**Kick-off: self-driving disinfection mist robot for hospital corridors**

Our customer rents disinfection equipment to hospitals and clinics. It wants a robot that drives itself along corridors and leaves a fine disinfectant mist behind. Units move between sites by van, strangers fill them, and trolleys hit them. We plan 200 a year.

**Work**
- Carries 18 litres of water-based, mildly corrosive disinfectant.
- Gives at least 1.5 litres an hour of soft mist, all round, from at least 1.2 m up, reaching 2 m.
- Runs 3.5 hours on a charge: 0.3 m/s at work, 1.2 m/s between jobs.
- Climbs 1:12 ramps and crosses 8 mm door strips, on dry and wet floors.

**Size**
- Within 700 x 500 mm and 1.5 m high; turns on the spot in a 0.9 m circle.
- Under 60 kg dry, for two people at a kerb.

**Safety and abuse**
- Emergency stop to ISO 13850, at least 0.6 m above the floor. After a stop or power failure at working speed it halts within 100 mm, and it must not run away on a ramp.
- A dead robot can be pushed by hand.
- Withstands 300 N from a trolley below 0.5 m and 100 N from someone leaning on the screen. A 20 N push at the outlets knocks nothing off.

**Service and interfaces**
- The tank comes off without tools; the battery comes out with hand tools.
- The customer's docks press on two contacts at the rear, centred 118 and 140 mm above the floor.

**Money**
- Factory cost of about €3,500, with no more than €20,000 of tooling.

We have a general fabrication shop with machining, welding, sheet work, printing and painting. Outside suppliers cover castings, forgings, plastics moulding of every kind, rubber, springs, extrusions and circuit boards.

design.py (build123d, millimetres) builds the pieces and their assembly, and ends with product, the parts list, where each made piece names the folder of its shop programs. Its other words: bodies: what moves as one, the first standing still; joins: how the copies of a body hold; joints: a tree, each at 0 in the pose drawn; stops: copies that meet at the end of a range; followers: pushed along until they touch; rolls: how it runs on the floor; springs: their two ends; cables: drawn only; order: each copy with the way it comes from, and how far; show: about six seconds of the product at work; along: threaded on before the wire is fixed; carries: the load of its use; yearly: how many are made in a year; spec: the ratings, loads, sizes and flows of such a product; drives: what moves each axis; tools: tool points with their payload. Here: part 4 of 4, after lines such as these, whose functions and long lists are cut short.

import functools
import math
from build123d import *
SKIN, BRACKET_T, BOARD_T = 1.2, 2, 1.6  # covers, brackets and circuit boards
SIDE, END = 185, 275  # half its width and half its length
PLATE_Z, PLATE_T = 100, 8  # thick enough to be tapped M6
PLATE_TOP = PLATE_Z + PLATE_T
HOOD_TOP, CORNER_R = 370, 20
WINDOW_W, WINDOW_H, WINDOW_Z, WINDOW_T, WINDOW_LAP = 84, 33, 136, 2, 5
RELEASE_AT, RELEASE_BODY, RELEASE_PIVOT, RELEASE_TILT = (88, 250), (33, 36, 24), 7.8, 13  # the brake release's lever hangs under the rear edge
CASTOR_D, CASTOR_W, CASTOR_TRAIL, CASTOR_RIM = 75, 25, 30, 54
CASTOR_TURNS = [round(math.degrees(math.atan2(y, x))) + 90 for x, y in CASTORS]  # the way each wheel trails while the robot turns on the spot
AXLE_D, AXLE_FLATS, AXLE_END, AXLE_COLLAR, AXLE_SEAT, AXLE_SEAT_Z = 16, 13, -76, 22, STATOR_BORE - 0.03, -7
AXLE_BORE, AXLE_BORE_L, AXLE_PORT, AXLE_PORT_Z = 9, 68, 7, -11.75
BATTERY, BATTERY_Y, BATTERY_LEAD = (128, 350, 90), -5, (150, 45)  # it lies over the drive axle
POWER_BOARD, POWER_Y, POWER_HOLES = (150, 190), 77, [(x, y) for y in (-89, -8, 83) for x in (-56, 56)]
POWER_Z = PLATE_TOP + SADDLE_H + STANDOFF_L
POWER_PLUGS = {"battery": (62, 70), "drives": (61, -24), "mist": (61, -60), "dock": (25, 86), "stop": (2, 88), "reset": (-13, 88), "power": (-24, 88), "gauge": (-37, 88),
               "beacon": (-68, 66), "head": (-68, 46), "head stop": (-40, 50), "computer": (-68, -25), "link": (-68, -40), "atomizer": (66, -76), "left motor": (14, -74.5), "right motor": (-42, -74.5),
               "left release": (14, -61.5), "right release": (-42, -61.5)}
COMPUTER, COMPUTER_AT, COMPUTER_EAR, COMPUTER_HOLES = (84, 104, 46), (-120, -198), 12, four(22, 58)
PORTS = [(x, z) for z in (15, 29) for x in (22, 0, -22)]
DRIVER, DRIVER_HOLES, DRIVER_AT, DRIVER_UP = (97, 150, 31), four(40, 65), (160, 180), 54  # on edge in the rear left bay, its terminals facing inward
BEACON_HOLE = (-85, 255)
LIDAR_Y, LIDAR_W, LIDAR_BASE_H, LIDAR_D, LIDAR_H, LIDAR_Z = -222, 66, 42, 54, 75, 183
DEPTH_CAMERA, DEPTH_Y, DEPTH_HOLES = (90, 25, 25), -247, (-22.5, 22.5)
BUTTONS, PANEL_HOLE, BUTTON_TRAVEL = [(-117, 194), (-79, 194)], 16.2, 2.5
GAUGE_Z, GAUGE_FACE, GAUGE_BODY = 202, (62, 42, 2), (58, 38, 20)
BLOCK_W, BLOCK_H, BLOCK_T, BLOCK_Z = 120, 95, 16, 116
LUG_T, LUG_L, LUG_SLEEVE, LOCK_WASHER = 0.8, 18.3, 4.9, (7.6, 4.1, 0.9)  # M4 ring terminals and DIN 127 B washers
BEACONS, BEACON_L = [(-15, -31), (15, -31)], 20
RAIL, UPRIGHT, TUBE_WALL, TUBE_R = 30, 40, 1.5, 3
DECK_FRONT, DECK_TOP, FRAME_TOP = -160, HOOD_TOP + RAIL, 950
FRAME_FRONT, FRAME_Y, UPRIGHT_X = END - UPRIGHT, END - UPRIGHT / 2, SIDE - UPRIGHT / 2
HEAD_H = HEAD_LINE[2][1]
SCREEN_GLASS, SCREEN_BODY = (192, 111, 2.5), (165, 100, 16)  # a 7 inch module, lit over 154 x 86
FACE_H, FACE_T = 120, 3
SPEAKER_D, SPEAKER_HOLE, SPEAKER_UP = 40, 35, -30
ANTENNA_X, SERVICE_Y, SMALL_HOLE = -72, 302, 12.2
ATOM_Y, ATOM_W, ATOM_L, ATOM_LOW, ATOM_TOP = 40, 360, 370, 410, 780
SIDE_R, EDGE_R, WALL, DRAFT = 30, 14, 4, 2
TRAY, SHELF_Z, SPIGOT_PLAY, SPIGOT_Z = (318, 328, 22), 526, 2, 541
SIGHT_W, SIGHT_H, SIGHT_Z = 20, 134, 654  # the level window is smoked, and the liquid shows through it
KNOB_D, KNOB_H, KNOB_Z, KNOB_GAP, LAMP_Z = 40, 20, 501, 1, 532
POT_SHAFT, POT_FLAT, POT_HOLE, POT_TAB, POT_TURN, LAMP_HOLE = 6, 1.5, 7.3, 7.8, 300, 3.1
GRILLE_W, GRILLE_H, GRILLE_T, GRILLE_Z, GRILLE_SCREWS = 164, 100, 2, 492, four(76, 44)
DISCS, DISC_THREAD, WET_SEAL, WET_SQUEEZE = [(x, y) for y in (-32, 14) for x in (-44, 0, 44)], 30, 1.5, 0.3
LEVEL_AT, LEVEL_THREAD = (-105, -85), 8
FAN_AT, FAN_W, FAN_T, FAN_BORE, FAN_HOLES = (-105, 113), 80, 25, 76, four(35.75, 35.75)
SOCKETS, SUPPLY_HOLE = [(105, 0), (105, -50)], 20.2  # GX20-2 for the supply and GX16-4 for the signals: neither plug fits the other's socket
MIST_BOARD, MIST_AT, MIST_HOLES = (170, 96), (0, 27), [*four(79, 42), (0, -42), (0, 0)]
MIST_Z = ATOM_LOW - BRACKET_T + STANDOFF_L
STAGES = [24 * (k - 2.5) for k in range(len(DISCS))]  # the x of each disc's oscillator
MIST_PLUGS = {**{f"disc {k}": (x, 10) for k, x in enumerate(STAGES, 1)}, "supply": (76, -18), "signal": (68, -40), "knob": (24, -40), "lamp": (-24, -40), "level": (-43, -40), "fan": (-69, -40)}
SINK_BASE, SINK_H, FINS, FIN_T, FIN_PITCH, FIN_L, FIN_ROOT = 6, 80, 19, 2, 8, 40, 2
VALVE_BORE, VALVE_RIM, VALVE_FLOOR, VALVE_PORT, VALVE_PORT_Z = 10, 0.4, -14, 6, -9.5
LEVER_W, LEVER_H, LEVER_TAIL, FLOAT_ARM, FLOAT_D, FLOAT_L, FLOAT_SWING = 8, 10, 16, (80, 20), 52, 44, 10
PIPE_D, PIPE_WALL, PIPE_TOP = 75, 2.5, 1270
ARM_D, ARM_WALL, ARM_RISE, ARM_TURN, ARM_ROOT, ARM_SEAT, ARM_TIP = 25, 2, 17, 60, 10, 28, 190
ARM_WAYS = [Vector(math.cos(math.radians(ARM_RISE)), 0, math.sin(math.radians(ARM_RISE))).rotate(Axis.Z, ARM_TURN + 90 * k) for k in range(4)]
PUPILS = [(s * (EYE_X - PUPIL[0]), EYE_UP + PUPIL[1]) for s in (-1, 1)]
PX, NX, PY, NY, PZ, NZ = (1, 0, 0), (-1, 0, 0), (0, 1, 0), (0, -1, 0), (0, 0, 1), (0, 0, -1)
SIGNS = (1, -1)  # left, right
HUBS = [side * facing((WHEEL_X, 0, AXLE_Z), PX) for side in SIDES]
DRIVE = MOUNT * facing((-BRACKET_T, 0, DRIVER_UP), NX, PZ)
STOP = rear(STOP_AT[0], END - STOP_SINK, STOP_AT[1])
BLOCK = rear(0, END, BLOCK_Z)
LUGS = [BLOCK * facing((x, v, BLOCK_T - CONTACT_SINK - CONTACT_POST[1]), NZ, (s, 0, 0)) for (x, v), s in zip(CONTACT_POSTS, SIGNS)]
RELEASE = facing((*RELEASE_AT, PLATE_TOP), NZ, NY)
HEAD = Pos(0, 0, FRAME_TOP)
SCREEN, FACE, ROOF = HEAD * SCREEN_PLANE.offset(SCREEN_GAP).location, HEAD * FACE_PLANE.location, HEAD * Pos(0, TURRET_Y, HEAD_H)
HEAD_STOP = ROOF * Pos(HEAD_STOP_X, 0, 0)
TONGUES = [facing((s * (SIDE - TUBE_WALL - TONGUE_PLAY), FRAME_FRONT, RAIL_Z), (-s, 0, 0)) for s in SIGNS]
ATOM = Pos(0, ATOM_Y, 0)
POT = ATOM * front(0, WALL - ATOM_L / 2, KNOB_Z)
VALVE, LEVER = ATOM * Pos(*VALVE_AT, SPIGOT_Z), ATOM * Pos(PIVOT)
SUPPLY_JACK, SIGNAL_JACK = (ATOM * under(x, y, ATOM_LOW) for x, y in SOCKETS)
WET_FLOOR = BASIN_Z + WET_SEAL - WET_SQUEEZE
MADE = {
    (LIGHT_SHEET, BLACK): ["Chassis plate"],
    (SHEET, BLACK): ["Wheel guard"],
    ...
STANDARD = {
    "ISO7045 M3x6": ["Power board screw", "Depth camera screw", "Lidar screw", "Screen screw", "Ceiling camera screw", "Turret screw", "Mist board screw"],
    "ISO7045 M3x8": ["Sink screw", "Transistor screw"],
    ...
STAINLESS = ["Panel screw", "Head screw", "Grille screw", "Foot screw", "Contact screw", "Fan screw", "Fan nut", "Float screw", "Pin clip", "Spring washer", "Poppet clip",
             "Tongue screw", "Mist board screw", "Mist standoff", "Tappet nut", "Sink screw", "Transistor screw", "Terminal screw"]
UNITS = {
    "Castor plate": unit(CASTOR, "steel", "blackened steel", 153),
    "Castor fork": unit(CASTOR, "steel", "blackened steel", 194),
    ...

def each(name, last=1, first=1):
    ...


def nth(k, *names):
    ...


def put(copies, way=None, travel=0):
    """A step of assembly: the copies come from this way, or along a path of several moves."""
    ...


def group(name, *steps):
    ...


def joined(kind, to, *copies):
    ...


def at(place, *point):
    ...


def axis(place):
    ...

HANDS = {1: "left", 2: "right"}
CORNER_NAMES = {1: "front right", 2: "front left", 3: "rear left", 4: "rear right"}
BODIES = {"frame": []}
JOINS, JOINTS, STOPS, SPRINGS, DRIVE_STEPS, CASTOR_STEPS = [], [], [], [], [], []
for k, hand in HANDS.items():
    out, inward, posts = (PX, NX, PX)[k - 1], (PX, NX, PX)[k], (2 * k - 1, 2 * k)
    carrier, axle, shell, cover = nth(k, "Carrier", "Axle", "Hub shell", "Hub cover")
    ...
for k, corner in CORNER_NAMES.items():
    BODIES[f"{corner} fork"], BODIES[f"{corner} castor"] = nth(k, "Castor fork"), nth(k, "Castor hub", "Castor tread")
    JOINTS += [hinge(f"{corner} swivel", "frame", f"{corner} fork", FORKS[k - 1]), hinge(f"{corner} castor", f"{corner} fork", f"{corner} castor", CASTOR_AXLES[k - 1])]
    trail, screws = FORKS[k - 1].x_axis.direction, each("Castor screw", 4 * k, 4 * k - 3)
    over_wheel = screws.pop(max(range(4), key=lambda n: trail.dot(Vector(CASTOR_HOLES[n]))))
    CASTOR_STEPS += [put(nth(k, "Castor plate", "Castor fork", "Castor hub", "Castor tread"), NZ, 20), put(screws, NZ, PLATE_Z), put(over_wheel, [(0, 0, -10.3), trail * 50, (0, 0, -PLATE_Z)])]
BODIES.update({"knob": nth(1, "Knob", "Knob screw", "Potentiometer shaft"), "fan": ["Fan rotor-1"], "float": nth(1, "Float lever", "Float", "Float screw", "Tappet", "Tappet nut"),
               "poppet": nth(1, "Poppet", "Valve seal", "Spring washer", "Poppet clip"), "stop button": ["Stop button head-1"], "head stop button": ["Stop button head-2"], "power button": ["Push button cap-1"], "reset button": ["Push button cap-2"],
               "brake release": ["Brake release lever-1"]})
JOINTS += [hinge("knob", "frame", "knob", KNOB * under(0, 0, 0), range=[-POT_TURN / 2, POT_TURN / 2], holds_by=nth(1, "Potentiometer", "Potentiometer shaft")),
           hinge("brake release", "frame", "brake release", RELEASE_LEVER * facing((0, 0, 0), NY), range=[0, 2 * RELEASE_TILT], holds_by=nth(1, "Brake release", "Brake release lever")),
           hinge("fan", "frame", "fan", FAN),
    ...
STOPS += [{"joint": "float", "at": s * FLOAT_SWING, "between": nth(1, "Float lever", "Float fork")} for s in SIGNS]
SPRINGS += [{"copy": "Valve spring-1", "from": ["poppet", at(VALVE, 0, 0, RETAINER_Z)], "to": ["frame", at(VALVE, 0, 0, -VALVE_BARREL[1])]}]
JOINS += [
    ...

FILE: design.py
    *joined("glue", "Outlet hub-1", "Mist pipe-1", *each("Outlet arm", 4))]


def out_of_head(place, draw):
    """The way out of the head's open underside, for what is fitted behind the face or the screen."""
    return [[-draw * v for v in axis(place)], (0, 0, -HEAD_H)]


def out_of_hatch(x, y, drop):
    """The way down from a wall of the housing, to the middle, and out through its service opening."""
    return [(0, 0, -drop), (x, y, 0), (0, 0, -70)]


ORDER = [
    put("Chassis plate-1"), put("Plate grommet-1", PZ, 15),
    *CASTOR_STEPS,
    put(nth(1, "Brake release", "Brake release lever"), [(0, 0, 13), (0, 3.5, 0), (0, 0, 20)]), put("Brake release nut-1", [(0, 0, -6), (0, -3.5, 0), (0, 0, -20)]),
    put("Wheel guard-1", NZ, 100), put(each("Guard screw", 4), NZ, 12),
    *DRIVE_STEPS,
    put(each("Bump sleeve", 4), PZ, 85), put(each("Wheel spring", 4), PZ, 85), put(each("Spring bridge", 2), PZ, 90), put(each("Upper post screw", 4), PZ, 15), put(each("Bridge screw", 4), PZ, 12),
    put(each("Wheel arch", 2), PZ, 100), put(each("Arch screw", 4), PZ, 75),
    group("driver", put("Driver mount-1"), put("Motor driver-1", NX, 50), put(each("Driver screw", 4), PX, 12)), put("@driver", PZ, 100), put(each("Mount screw", 2), PZ, 110),
    put("Computer-1", PZ, 100), put(each("Computer screw", 4), PZ, 50), put(each("Saddle cleat", 2), PZ, 10), put(each("Cleat screw", 2), PZ, 15),
    group("depth camera", put("Camera angle-1"), put("Depth camera-1", NY, 10), put(each("Depth camera screw", 2), PY, 10)), put("@depth camera", PZ, 50), put(each("Angle screw", 2), PZ, 10),
    group("lidar", put("Lidar stand-1"), put("Lidar-1", PZ, 10), put(each("Lidar screw", 4), NZ, 10)), put("@lidar", PZ, 60), put(each("Stand screw", 4), PZ, 10),
    group("supply", put("Battery saddle-1"), put(each("Power standoff", 6), NZ, 105), put([*each("Battery pad", 2), *each("Side pad", 4)], NZ, 105), put("Power board-1", PZ, 20), put(each("Power board screw", 6), PZ, 10),
          put("Battery-1", NZ, 100)),
    put("@supply", [(0, 30, 0), (0, 0, 160)]), put(each("Saddle screw", 2), PZ, 130),
    group("hood", put("Hood wall-1"), put(each("Hood nut", 6), PZ, 10), put(each("Panel nut", 4), NY, 10), put("Slot floor-1", PZ, 170), put("Slot roof-1", PZ, 170),
          group("top", put("Hood top-1"), put(each("Frame nut", 6), NZ, 10)), put("@top", PZ, 110), put("Deck drain-1", NZ, 280), put("Sensor window-1", NY, 10), put(["Post grommet-1", *each("Deck grommet", 2)], PZ, 10)),
    put("@hood", PZ, 220), put(each("Hood screw", 6), NZ, 15),
    group("deck", put("Front rail-1"), put("Left rail-1", PX, 40), put(each("Cross rail", 2), PZ, 40), put("Right rail-1", NX, 40), put("Hole plug-1", NX, 10)),
    group("frames", put("Middle post-1"), put(each("Sill", 2), PY, 50), put(each("Outer post", 2), PY, 50), put("Top rail-1", PZ, 20), put(each("Corner band", 2), PZ, 50),
          put(["Corner cheek-1", "Corner cheek-3"], NY, 10), put(["Corner cheek-2", "Corner cheek-4"], PY, 10), put(each("Gusset", 2), NY, 10), put("Head tray-1", PZ, 10),
          *[group(f"{hand} tongue", put(f"Tongue-{k}"), put(each("Tongue nut", 2 * k, 2 * k - 1), tuple(axis(TONGUES[k - 1])), 20)) for k, hand in HANDS.items()],
          put("@left tongue", NY, 10), put("@right tongue", NY, 10), put("@deck", NY, 80), put(each("Tongue screw", 2), PX, 10), put(each("Tongue screw", 4, 3), NX, 10)),
    put("@frames", PZ, 20), put(each("Frame screw", 6), PZ, 45), put(each("Access plug", 6), PZ, 10), put("Cable bush-1", PZ, 50), put("Service socket-1", NZ, 20), put("Service nut-1", PZ, 15),
    group("head", put("Head shell-1"),
          group("left cheek", put("Left cheek-1"), put(["Head nut-2", "Head nut-4"], PZ, 10)), put("@left cheek", PX, 30),
          group("right cheek", put("Right cheek-1"), put(["Head nut-1", "Head nut-3"], PZ, 10)), put("@right cheek", NX, 30),
          put("Face plate-1", tuple(axis(FACE)), 10), put(each("Eye", 2), tuple(axis(FACE)), 10), put(each("Eye lamp", 2), tuple(axis(FACE)), 25),
          put(each("Eye lamp nut", 2), out_of_head(FACE, 20)), put("Speaker-1", out_of_head(FACE, 20)),
          put("Ceiling camera-1", PZ, 10), put(each("Ceiling camera screw", 2), NZ, 125), put("Turret-1", PZ, 50), put(each("Turret screw", 3), NZ, 125), put("Turret window-1", PZ, 10),
          put("Antenna-1", PZ, 15), put("Antenna nut-1", NZ, 125),
          put("Screen gasket-1", tuple(axis(SCREEN)), 10), put("Screen-1", tuple(axis(SCREEN)), 20), put(each("Screen clamp", 2), out_of_head(SCREEN, 26)), put(each("Screen screw", 4), out_of_head(SCREEN, 10)),
          put(nth(2, "Stop button body", "Stop button head"), PZ, 45), put("Stop button nut-2", NZ, 125), put("Stop button contacts-2", NZ, 125)),
    put("@head", PZ, 25), put(each("Head screw", 2), [(0, 0, -15), (0, -END, 0)]), put(each("Head screw", 4, 3), NZ, 12),
    group("bottom", put("Bottom plate-1"), put(each("Mist standoff", 6), NZ, 12), put("Heat sink-1", PZ, 10), put(each("Sink screw", 3), NZ, 12),
          group("mist board", put("Mist board-1"), put(each("Transistor", 6), PZ, 10)), put("@mist board", PZ, 80), put(each("Transistor screw", 6), NY, 12), put(each("Mist board screw", 6), PZ, 10),
          put(nth(1, "Supply socket", "Atomizer socket"), PZ, 15), put(nth(1, "Supply nut", "Socket nut"), NZ, 15)),
    group("lever", put("Float lever-1"), put("Float-1", NX, 10), put("Float screw-1", PX, 20), group("tappet", put("Tappet-1"), put("Tappet nut-1", NZ, 20)), put("@tappet", PZ, 20)),
    group("drain plug", put("Drain plug-1"), put("Drain seal-1", NZ, 10)), group("grille", put("Grille-1"), put("Air filter-1", NY, 10)),
    group("atomizer", put("Housing-1"), put(["Float fork-1", "Air riser-1"], PZ, 100), put("Drain pipe-1", NZ, 60), put(each("Foot insert", 4), NZ, 10), put(each("Grille insert", 4), PY, 10), put("Knob panel-1", NY, 10), put("Mist lamp-1", [(0, 5, 0), *out_of_hatch(0, 80, 95)]),
          put(nth(1, "Potentiometer", "Potentiometer shaft"), [(0, 22, 0), *out_of_hatch(0, 80, 60)]), put("Potentiometer nut-1", NY, 20), put("Knob-1", NY, 20), put("Knob screw-1", NZ, 20),
          put(nth(1, "Fan frame", "Fan rotor"), out_of_hatch(40, -50, 72)), put(each("Fan screw", 4), PZ, 65), put(each("Fan nut", 4), out_of_hatch(40, -50, 50)),
          put([*each("Transducer seal", 6), "Level switch seal-1"], PZ, 100), put([*each("Transducer", 6), "Level switch-1"], PZ, 120), put([*each("Transducer nut", 6), "Level switch nut-1"], NZ, 70),
          put("@lever", PZ, 100), put("Lever pin-1", [(-30, 0, 0), (0, 0, 80)]), put("Pin clip-1", PZ, 80), put("@drain plug", PZ, 115), put("Rim gasket-1", PZ, 10), put("@grille", PY, 15), put(each("Grille screw", 4), PY, 10),
          put("@bottom", NZ, SINK_H + 10), put(each("Foot", 4), NZ, 10), put(each("Foot screw", 4), NZ, 45), put(nth(1, "Supply plug", "Atomizer plug"), NZ, 15)),
    put("@atomizer", PZ, 45), put(each("Atomizer screw", 2), [(0, 0, -35), (0, 120, 0)]),
    group("rear panel", put("Rear panel-1"), put("Stop well-1", NY, 10), put(nth(1, "Stop button body", "Stop button head"), PY, 45), put("Stop button nut-1", NY, 20), put("Stop button contacts-1", NY, 10),
          *[put(nth(k, "Push button", "Push button cap"), PY, 40) for k in (1, 2)], put(each("Push button nut", 2), NY, 40), put("Battery gauge-1", PY, 25),
          put("Charging block-1", PY, 10), put(each("Block screw", 4), NY, 12), put(each("Charging contact", 2), PY, 10), put(each("Contact screw", 4), NY, 20),
          put(each("Contact post", 2), NY, 20), put(each("Contact terminal", 2), NY, 10), put(each("Terminal washer", 2), NY, 10), put(each("Terminal screw", 2), NY, 30),
          put(each("Dock sensor", 2), PY, 25), put(each("Dock sensor nut", 2), NY, 10)),
    put("@rear panel", PY, 80), put(each("Panel screw", 4), PY, 12),
    group("valve", put("Valve body-1"), group("poppet", put("Poppet-1"), put("Valve seal-1", NZ, 50)), put("@poppet", PZ, 50), put("Valve spring-1", NZ, 25), put("Spring washer-1", NZ, 10), put("Poppet clip-1", NX, 10),
          put("Strainer-1", PZ, 20)),
    group("tank", put("Tank-1"), put("Level window-1", NY, 10), put("@valve", NZ, 25), put("Breather pipe-1", NZ, 230), put(each("Tank leg", 4), NZ, 10), put("Collar-1", PZ, 30), put("Pipe seal-1", PZ, 15),
          put("Filler cap-1", PZ, 20)),
    put("@tank", [(0, 0, 110), (0, -400, 0)]), put("Left cover-1", [(0, 0, 25), (160, 0, 0)]), put("Right cover-1", [(0, 0, 25), (-160, 0, 0)]),
    group("mist tube", put("Outlet hub-1"), *[put(f"Outlet arm-{k + 1}", tuple(way), 20) for k, way in enumerate(ARM_WAYS)], put("Mist pipe-1", NZ, 25)),
    put("@mist tube", PZ, 40)]


def cable(d, *points):
    """A cable through these points; one that lies on a moving body is given as (body, point)."""
    bodies, line = zip(*[(p[0], Vector(p[1])) if len(p) == 2 else ("frame", Vector(*p)) for p in points])
    runs = [(b - a).normalized() for a, b in zip(line, line[1:])]
    ways = [(a + b).normalized() for a, b in zip(runs[:1] + runs, runs + runs[-1:])]
    return {"d": d, "finish": "black rubber", "through": [[body, list(p), list(way)] for body, p, way in zip(bodies, line, ways)]}


def power_plug(name, dx=0):
    x, y = POWER_PLUGS[name]
    return [(x + dx, POWER_Y + y, POWER_Z + BOARD_T + z) for z in (7, 28)]


def computer_port(k):
    (x, z), y = PORTS[k], COMPUTER_AT[1] + COMPUTER[1] / 2
    return [(COMPUTER_AT[0] + x, y + out, PLATE_TOP + z) for out in (8, -3)]


def over_the_wheel(x, k):
    """Forward between the right tyre and the floor of the lidar's slot, and down into a port."""
    port = computer_port(k)
    return [(x, -2, 222), (x, -24, 198), (x, -85, 192), (x, -109, 165), ((x + port[0][0]) / 2, -118, port[0][2] + 14), *port]


def driver_terminal(end, u):
    return [at(DRIVE, u, end * (DRIVER[1] / 2 - 5), DRIVER[2] + out) for out in (6, -14)]


def out_of_axle(k, up):
    """From the stator out of the axle's inner end, on a moving carrier."""
    return [(f"{HANDS[k]} carrier", at(HUBS[k - 1], 0, up, z)) for z in (AXLE_PORT_Z - 2, AXLE_END + 10, AXLE_END - 6)]


def out_of_bridge(y):
    """Up through the left well behind the spring, and out between the spring bridge and the wheel arch."""
    return [(78, y, 90), (84, y, 120), (88, y, 158), (98, y, 179), (114, y, 186)]


def mist_lead(d, name, *points):
    """Those that end on the housing are laid in a loop, so that the bottom plate can be lowered 200 mm with them plugged in."""
    x, y, _ = Vector(MIST_AT) + Vector(MIST_PLUGS[name])
    return cable(d, *[at(ATOM, *p) for p in [(x, y, MIST_Z + BOARD_T + 2), (x, y, MIST_Z + BOARD_T + 6), *points]])


def disc_lane(x, y):
    """The leads of the rear discs pass beside those of the front ones."""
    return x + (0 if y < 0 else 6 if x > 0 else -6)


def disc_lead(k, x, y):
    plug, lane = MIST_AT[0] + STAGES[k - 1], disc_lane(x, y)
    turn = [(lane, -98 - 9.5 * math.sin(a * math.pi / 4), 423.5 - 9.5 * math.cos(a * math.pi / 4)) for a in range(5)]
    return mist_lead(2.5, f"disc {k}", (plug, 34, 430.5), (plug, 25, 433), (plug, -20, 433), ((plug + lane) / 2, -50, 421), (lane, -82, 414), *turn,
                     (lane, y - 30, 433), (x, y - 10, 433), (x, y - 2.5, 436), (x, y, WET_FLOOR - 17))


def up_the_post(x):
    return [(x, FRAME_Y, z) for z in (HOOD_TOP - 10, DECK_TOP, FRAME_TOP - UPRIGHT, FRAME_TOP + 12)]


def behind_screen(x, v):
    return [at(SCREEN, x, v, -SCREEN_BODY[2] - deep) for deep in (15, 0)]


SERVICE_LOOP = [(92, 275), (104, 240), (130, 222), (158, 248), (150, 295), (116, 326)]  # x and z: slack to lift the atomizer 150 mm and unplug it
# The harness is tied to saddle, bridges and lidar stand; its ties and small plugs are left out
# Supply rails
#   25.6 V battery, 20 A: through the power board's 25 A fuse to the stop relay and the main switch. The dock feeds it, 8 A, by a 10 A fuse and blocking diodes:
#     the contacts are dead off the dock, and a flat pack charges with nothing else alive.
#   25.6 V logic, 1.5 A, behind a 5 A fuse and the main switch, which the power button or the dock closes and the controller holds; switched off, the robot draws nothing.
#     It feeds the converters, the gauge, and the relay coils through the two contacts of each stop button, the buttons in series.
#   25.6 V switched, 18.5 A: the first stop contact drops a latch and with it the stop relay. The reset button sets the latch again, which charges the rail through a PTC of 10 ohm;
#     the controller closes the stop relay only on a charged rail, drops the latch if the rail isn't up within a second, and holds the brakes on if the rail stays up after a stop.
#     Motor driver, 13 A on 2.5 mm2: 12 N m (11 A) in both motors up to the working speed of 0.3 m/s, 4.7 N m at top speed. Each motor's Hall sensors and encoder reach it in a 3 mm cable.
#     Each motor's phases, 3 x 1.5 mm2, run through two changeover relays on the power board. The second stop contact, or any loss of power, drops them: they take the motor off the driver
#       and short it. That brakes with about 375 N per m/s: 60 mm from 0.3 m/s, and a creep of 0.1 m/s on a 1:12 ramp. There is no holding brake.
#     The short runs through the brake release, in a cable of 3 x 1.5 mm2 for each motor. With its lever pulled back the robot rolls freely, even on a flat battery, and won't drive.
#     Mist board, 5.5 A (6 at most) behind a 7.5 A fuse on the 10 A GX20 plug: six oscillators, the fan, and 5 V for the knob, the lamp and the two floats of the level switch.
#   12 V, 3 A, from a converter: computer 1.3 A, screen 0.7 A, eye lamps. Lidar, depth camera and ceiling camera run on USB; the speaker and the antenna on the screen.
#   5 V, 0.3 A, from a converter: the power board's controller and the dock sensors. The GX16 plug carries mist enable and the level alarm: steady for low, pulsed for high.
CABLES = [
    cable(7, *power_plug("battery"), (85, 146, 264), (108, 145, 240), (106, 145, 185), (94, 145, 160), (BATTERY[0] / 2 + 12, BATTERY_Y + BATTERY_LEAD[0], PLATE_TOP + BATTERY_LEAD[1])),
    cable(6, *power_plug("drives"), (72, 76, 266), (92, 104, 246), (98, 110, 212), *driver_terminal(-1, 28)),
    *[cable(5, *power_plug(f"{hand} motor", -4 * s), (POWER_PLUGS[f"{hand} motor"][0] + 3 - 4 * s, 26, 276), (60, 98 + 8 * k, 276), (94 - 8 * k, 106 + 6 * k, 235), (100 - 6 * k, 108 + 3 * k, 208 - 22 * k), *driver_terminal(-1, 26 - 22 * k))
      for (k, hand), s in zip(HANDS.items(), SIGNS)],
    *[cable(5, *out_of_axle(k, -1.8), *[(s * x, y, z) for x, y, z in [(36, 14, 74), (32, 46, 68), (54, 70, 70), *out_of_bridge(72), (130, 72, 203), (122, 68, 236), (90, 54, 264)]],
            (POWER_PLUGS[f"{hand} motor"][0] + 18 * s, 16, 267), *power_plug(f"{hand} motor", 4 * s)[::-1])
      for (k, hand), s in zip(HANDS.items(), SIGNS)],
    *[cable(3, *out_of_axle(k, 2.6), (s * 40, 14, 86), (s * 28, 50, 88), (48, 74 + 5 * k, 78 + 2 * k), *out_of_bridge(75 + 5 * k), (127 - 4 * k, 98, 200), (127 - 4 * k, 120, 207), (124 - 4 * k, 165, 185),
            (112, 218, 128 + 12 * k), (110, 237, 119 + 12 * k), (113, 246, 118 + 12 * k), *driver_terminal(1, 12 * k - 44))
      for k, s in zip(HANDS, SIGNS)],
    *[cable(5, *[(x, POWER_Y + y + back, POWER_Z + BOARD_T + z) for back, z in ((0, 7), (1, 16), (12, 31))], (x + 4 * k, 55, 250), (52 - 7 * k, 130, 250), (52 - 7 * k, 185, 244), (52 - 7 * k, 222, 205),
            (55 - 7 * k, 238, 194 - 9 * k), (92 - 14 * k, 243, 167 - 2 * k), *[at(RELEASE, 6, 18 * k - 22.5, -RELEASE_BODY[2] - up) for up in (16, 7)])
      for k, hand in HANDS.items() for x, y in [POWER_PLUGS[f"{hand} release"]]],
    *[cable(d, *[(f"{hand} carrier", at(hub, *p)) for p in [(0, y, AXLE_PORT_Z + z), (AXLE_COLLAR / 2 + 2, y, AXLE_PORT_Z + z), *[(u, v, AXLE_PORT_Z) for u, v in end]]])
      for hub, hand in zip(HUBS, HANDS.values())
      for d, y, z, end in [(2, -1.6, 0, [(19, -1.6)]), (1.5, 0.5, -1.6, [(17.5, 11), (28, 24)]), (1.5, 0.5, 1.6, [(17, 13), (22, 30)]), (1.5, 1.9, 0, [(16, 14), (15, 34)])]],
    cable(4, *power_plug("computer"), (-78, 38, 262), (-106, 10, 254), *over_the_wheel(-120, 0)),
    cable(4, *power_plug("link"), (-78, 22, 258), (-112, 2, 252), *over_the_wheel(-130, 1)),
    cable(4, *driver_terminal(1, 28)[::-1], (115, 244, 212), (112, 205, 262), (40, 120, 296), (-70, 12, 296), (-142, -2, 272), *over_the_wheel(-152, 2)),
    cable(4, (-LIDAR_W / 2, LIDAR_Y + 20, 200), (-55, LIDAR_Y + 22, 199), (-90, -178, 182), (-98, -138, 166), (-98, -124, 150), *computer_port(3)),
    cable(4, (-DEPTH_CAMERA[0] / 2, DEPTH_Y - 13, WINDOW_Z), (-56, DEPTH_Y - 13, 139), (-70, -250, 164), (-112, -200, 172), (-120, -140, 166), (-120, -125, 151), *computer_port(4)),
    cable(6, *over_the_wheel(-142, 5)[::-1], (-128, 8, 280), (-70, 40, 325), (10, 170, 325), (8, 244, 332), *up_the_post(3.5), (10, 268, 985), *behind_screen(-15, 0)),
    cable(5, *power_plug("head"), (-58, 150, 290), (-30, 222, 322), (-8, 251, 339), *up_the_post(-3.5), (-10, 268, 985), *behind_screen(15, 0)),
    *[cable(2, *behind_screen(-0.7 * x, 10)[::-1], at(FACE, x, y, -45), at(FACE, x, y, FACE_T - 20)) for x, y in PUPILS],
    cable(2, *behind_screen(0, -15)[::-1], at(FACE, 0, SPEAKER_UP, -40), at(FACE, 0, SPEAKER_UP, -SKIN - 5.5)),
    cable(3, *behind_screen(0, 25)[::-1], at(ROOF, 0, 15, -38), at(ROOF, 0, 0, -18), at(ROOF, 0, 0, 0)),
    cable(3, *behind_screen(-ANTENNA_X, 15)[::-1], at(ROOF, ANTENNA_X, 15, -45), at(ROOF, ANTENNA_X, 0, -26), at(ROOF, ANTENNA_X, 0, -10)),
    cable(3, at(HEAD, 0, SERVICE_Y, 14), at(HEAD, -3, SERVICE_Y - 2, 24), at(HEAD, -16, SERVICE_Y - 6, 30), at(SCREEN, 28, -20, -SCREEN_BODY[2])),
    cable(4, *power_plug("stop"), (28, 174, 266), (74, 178, 252), (87, 174, 214), (83, 184, 196), at(STOP, 0, 0, -47)),
    cable(4, *power_plug("head stop"), (-36, 146, 280), (-20, 206, 304), (-1, 256, 320), *[(0, FRAME_Y + 5, z) for z in (HOOD_TOP - 10, DECK_TOP, FRAME_TOP - UPRIGHT, FRAME_TOP + 8)],
          (3, 265, 970), (14, 276, 978), (44, 264, 984), (65, 242, 998), at(HEAD_STOP, 0, 0, -47)),
    *[cable(3, *power_plug(name), (x / 2, 190, 268), (x, 212, 245), (x, 220, z + 16), (x, 228, z + 2), (x, END - 33, z)) for name, (x, z) in zip(("power", "reset"), BUTTONS)],
    cable(3, *power_plug("gauge"), (-26, 190, 262), (-8, 226, 245), (-4, 234, GAUGE_Z + 16), (0, 242, GAUGE_Z + 2), (0, END - GAUGE_BODY[2], GAUGE_Z)),
    *[cable(3.5, *power_plug("dock", -2 * s), (24 - 3 * s, 190, 266), (20 - 4 * s, 232, 235), (10 - 10 * s, 240, 175), *[at(lug, LUG_L + out, 0, LUG_SLEEVE / 2 + off) for out, off in ((15, 20), (11, 5), (0, 0))])
      for s, lug in zip(SIGNS, LUGS)],
    *[cable(2.5, *power_plug("beacon"), (-74, 168, 264), (-92, 215, 245), (-97 + x / 5, 236, 170), *[(BEACON_HOLE[0] + x / 6, BEACON_HOLE[1], z) for z in (PLATE_TOP + 15, PLATE_Z - 3)],
            (-68, 254 - x / 6, 85), (x - 10, 256 - x / 4, 85), at(BLOCK, -x, v, BLOCK_T - BEACON_L))
      for x, v in BEACONS],
    *[cable(6, *power_plug(name), via, *[at(ATOM, u, y, z) for u, z in SERVICE_LOOP], at(jack, 0, 0, length + 12), at(jack, 0, 0, length))
      for name, via, (_, y), jack, length in zip(("mist", "atomizer"), [(64, 24, 288), (64, -4, 288)], SOCKETS, (SUPPLY_JACK, SIGNAL_JACK), (45, 40))],
    mist_lead(4, "supply", (80, 8, 436), (91, 4, 442), (101, 1, 437), (*SOCKETS[0], 428), (*SOCKETS[0], ATOM_LOW + 13.5)),
    mist_lead(4, "signal", (73, -18, 437), (87, -32, 444), (100, -45, 438), (*SOCKETS[1], 427), (*SOCKETS[1], ATOM_LOW + 12)),
    *[disc_lead(k, x, y) for k, (x, y) in enumerate(sorted(DISCS, key=lambda disc: disc_lane(*disc)), 1)],
    mist_lead(3, "knob", (24, -17, 431), (24, -30, 435), (24, -95, 432), (40, -122, 430), (95, -132, 434), (112, -150, 440), (90, -165, 446), (25, -170, 452), (0, -178, 472), at(ATOM.inverse() * POT, 0, -17.5, -3)),
    mist_lead(2, "lamp", (-24, -17, 431), (-24, -30, 435), (-24, -95, 432), (-40, -122, 430), (-95, -134, 434), (-112, -152, 446), (-70, -165, 475), (-18, -166, 515), (0, WALL + 5 - ATOM_L / 2, LAMP_Z)),
    mist_lead(3, "level", (-45, -12, 434), (-56, -10, 440), (-78, -6, 439), (-92, 14, 438), (-94, 40, 437), (-94, 47.5, 434), (-94, 50.5, 426.5), (-94, 47.5, 419), (-94, 40, 416), (-94, -35, 416), (-102, -68, 418), (LEVEL_AT[0], LEVEL_AT[1] + 4, 426),
              (*LEVEL_AT, WET_FLOOR - 22), (*LEVEL_AT, WET_FLOOR - 14)),
    mist_lead(2, "fan", (-69, -17, 430), (-70, -30, 432), (-72, -78, 428), (-77, -92, 436), (-82, -78, 446), (-84, -10, 447), (-84, 68, 447), (-84, 100, 468), (-72, 130, 485),
              (FAN_AT[0] + FAN_W / 2 - 2, FAN_AT[1] + 20, SHELF_Z - WALL - FAN_T))]

LITRES, RUN = 18, 900  # filled to 12 mm under the top of the level window
ROLLING = {"roll": RUN, "fan": 2880, **{f"{corner} castor": -360 * RUN / (math.pi * CASTOR_D) for corner in CORNER_NAMES.values()}}
TRAILING = {f"{corner} swivel": 90 - turn for corner, turn in zip(CORNER_NAMES.values(), CASTOR_TURNS)}

product = {
    "name": "Mist disinfection robot",
    "yearly": 200,
    "pieces": {**{name: {"folder": name.lower().replace(" ", "_"), "material": material, "finish": finish} for (material, finish), names in MADE.items() for name in names},
               **{name: {"bought": size, **({"material": "stainless steel 316", "finish": "stainless steel"} if name in STAINLESS else {})} for size, names in STANDARD.items() for name in names},
               **UNITS},
    "bodies": BODIES,
    "joins": JOINS,
    "joints": JOINTS,
    "stops": STOPS,
    "springs": SPRINGS,
    "followers": [{"joint": "valve", "between": nth(1, "Poppet", "Tappet"), "toward": -1}],
    "drives": [*[{"joint": f"{hand} wheel", "by": nth(k, "Stator core", "Magnet ring"), "rated": 4.7, "peak": 12, "speed": 1080} for k, hand in HANDS.items()],
               {"joint": "fan", "by": nth(1, "Fan frame", "Fan rotor"), "rated": 0.002, "peak": 0.003, "speed": 18000}],
    "rolls": {"along": list(NY), "wheels": [[f"{hand} wheel", f"Tyre-{k}"] for k, hand in HANDS.items()]},
    "tools": [{"on": "Tank-1", "at": at(ATOM, 0, 0, SIGHT_Z), "payload_kg": LITRES}],
    "carries": [{"on": ["Tank-1"], "newtons": 10 * LITRES}],
    "cables": CABLES,
    "order": ORDER,
    "show": [{"move": {"knob": POT_TURN / 2}, "light": True, "seconds": 1}, {"move": {**TRAILING, "float": -FLOAT_SWING}, "seconds": 1},
             {"move": {**ROLLING, "float": 0}, "seconds": 3, "steady": True}, {"move": {"knob": -POT_TURN / 2}, "seconds": 1}],
    "spec": {"grams": 45000,
             "volts": 25.6, "watts": 200, "run_hours": 3.5,
             "flows": [{"of": "water", "bar": 0.02, "in": at(VALVE, 0, 0, 30), "out": at(VALVE, 12, 0, VALVE_PORT_Z), "open": {"float": -FLOAT_SWING}, "shut": {"float": 0}, "bore": 2},
                       {"of": "air", "in": at(ATOM, 0, ATOM_L / 2 - 10, GRILLE_Z), "out": list(Vector(0, ATOM_Y, PIPE_TOP + ARM_ROOT) + ARM_WAYS[0] * (ARM_TIP - 5)), "bore": 10}]},
}
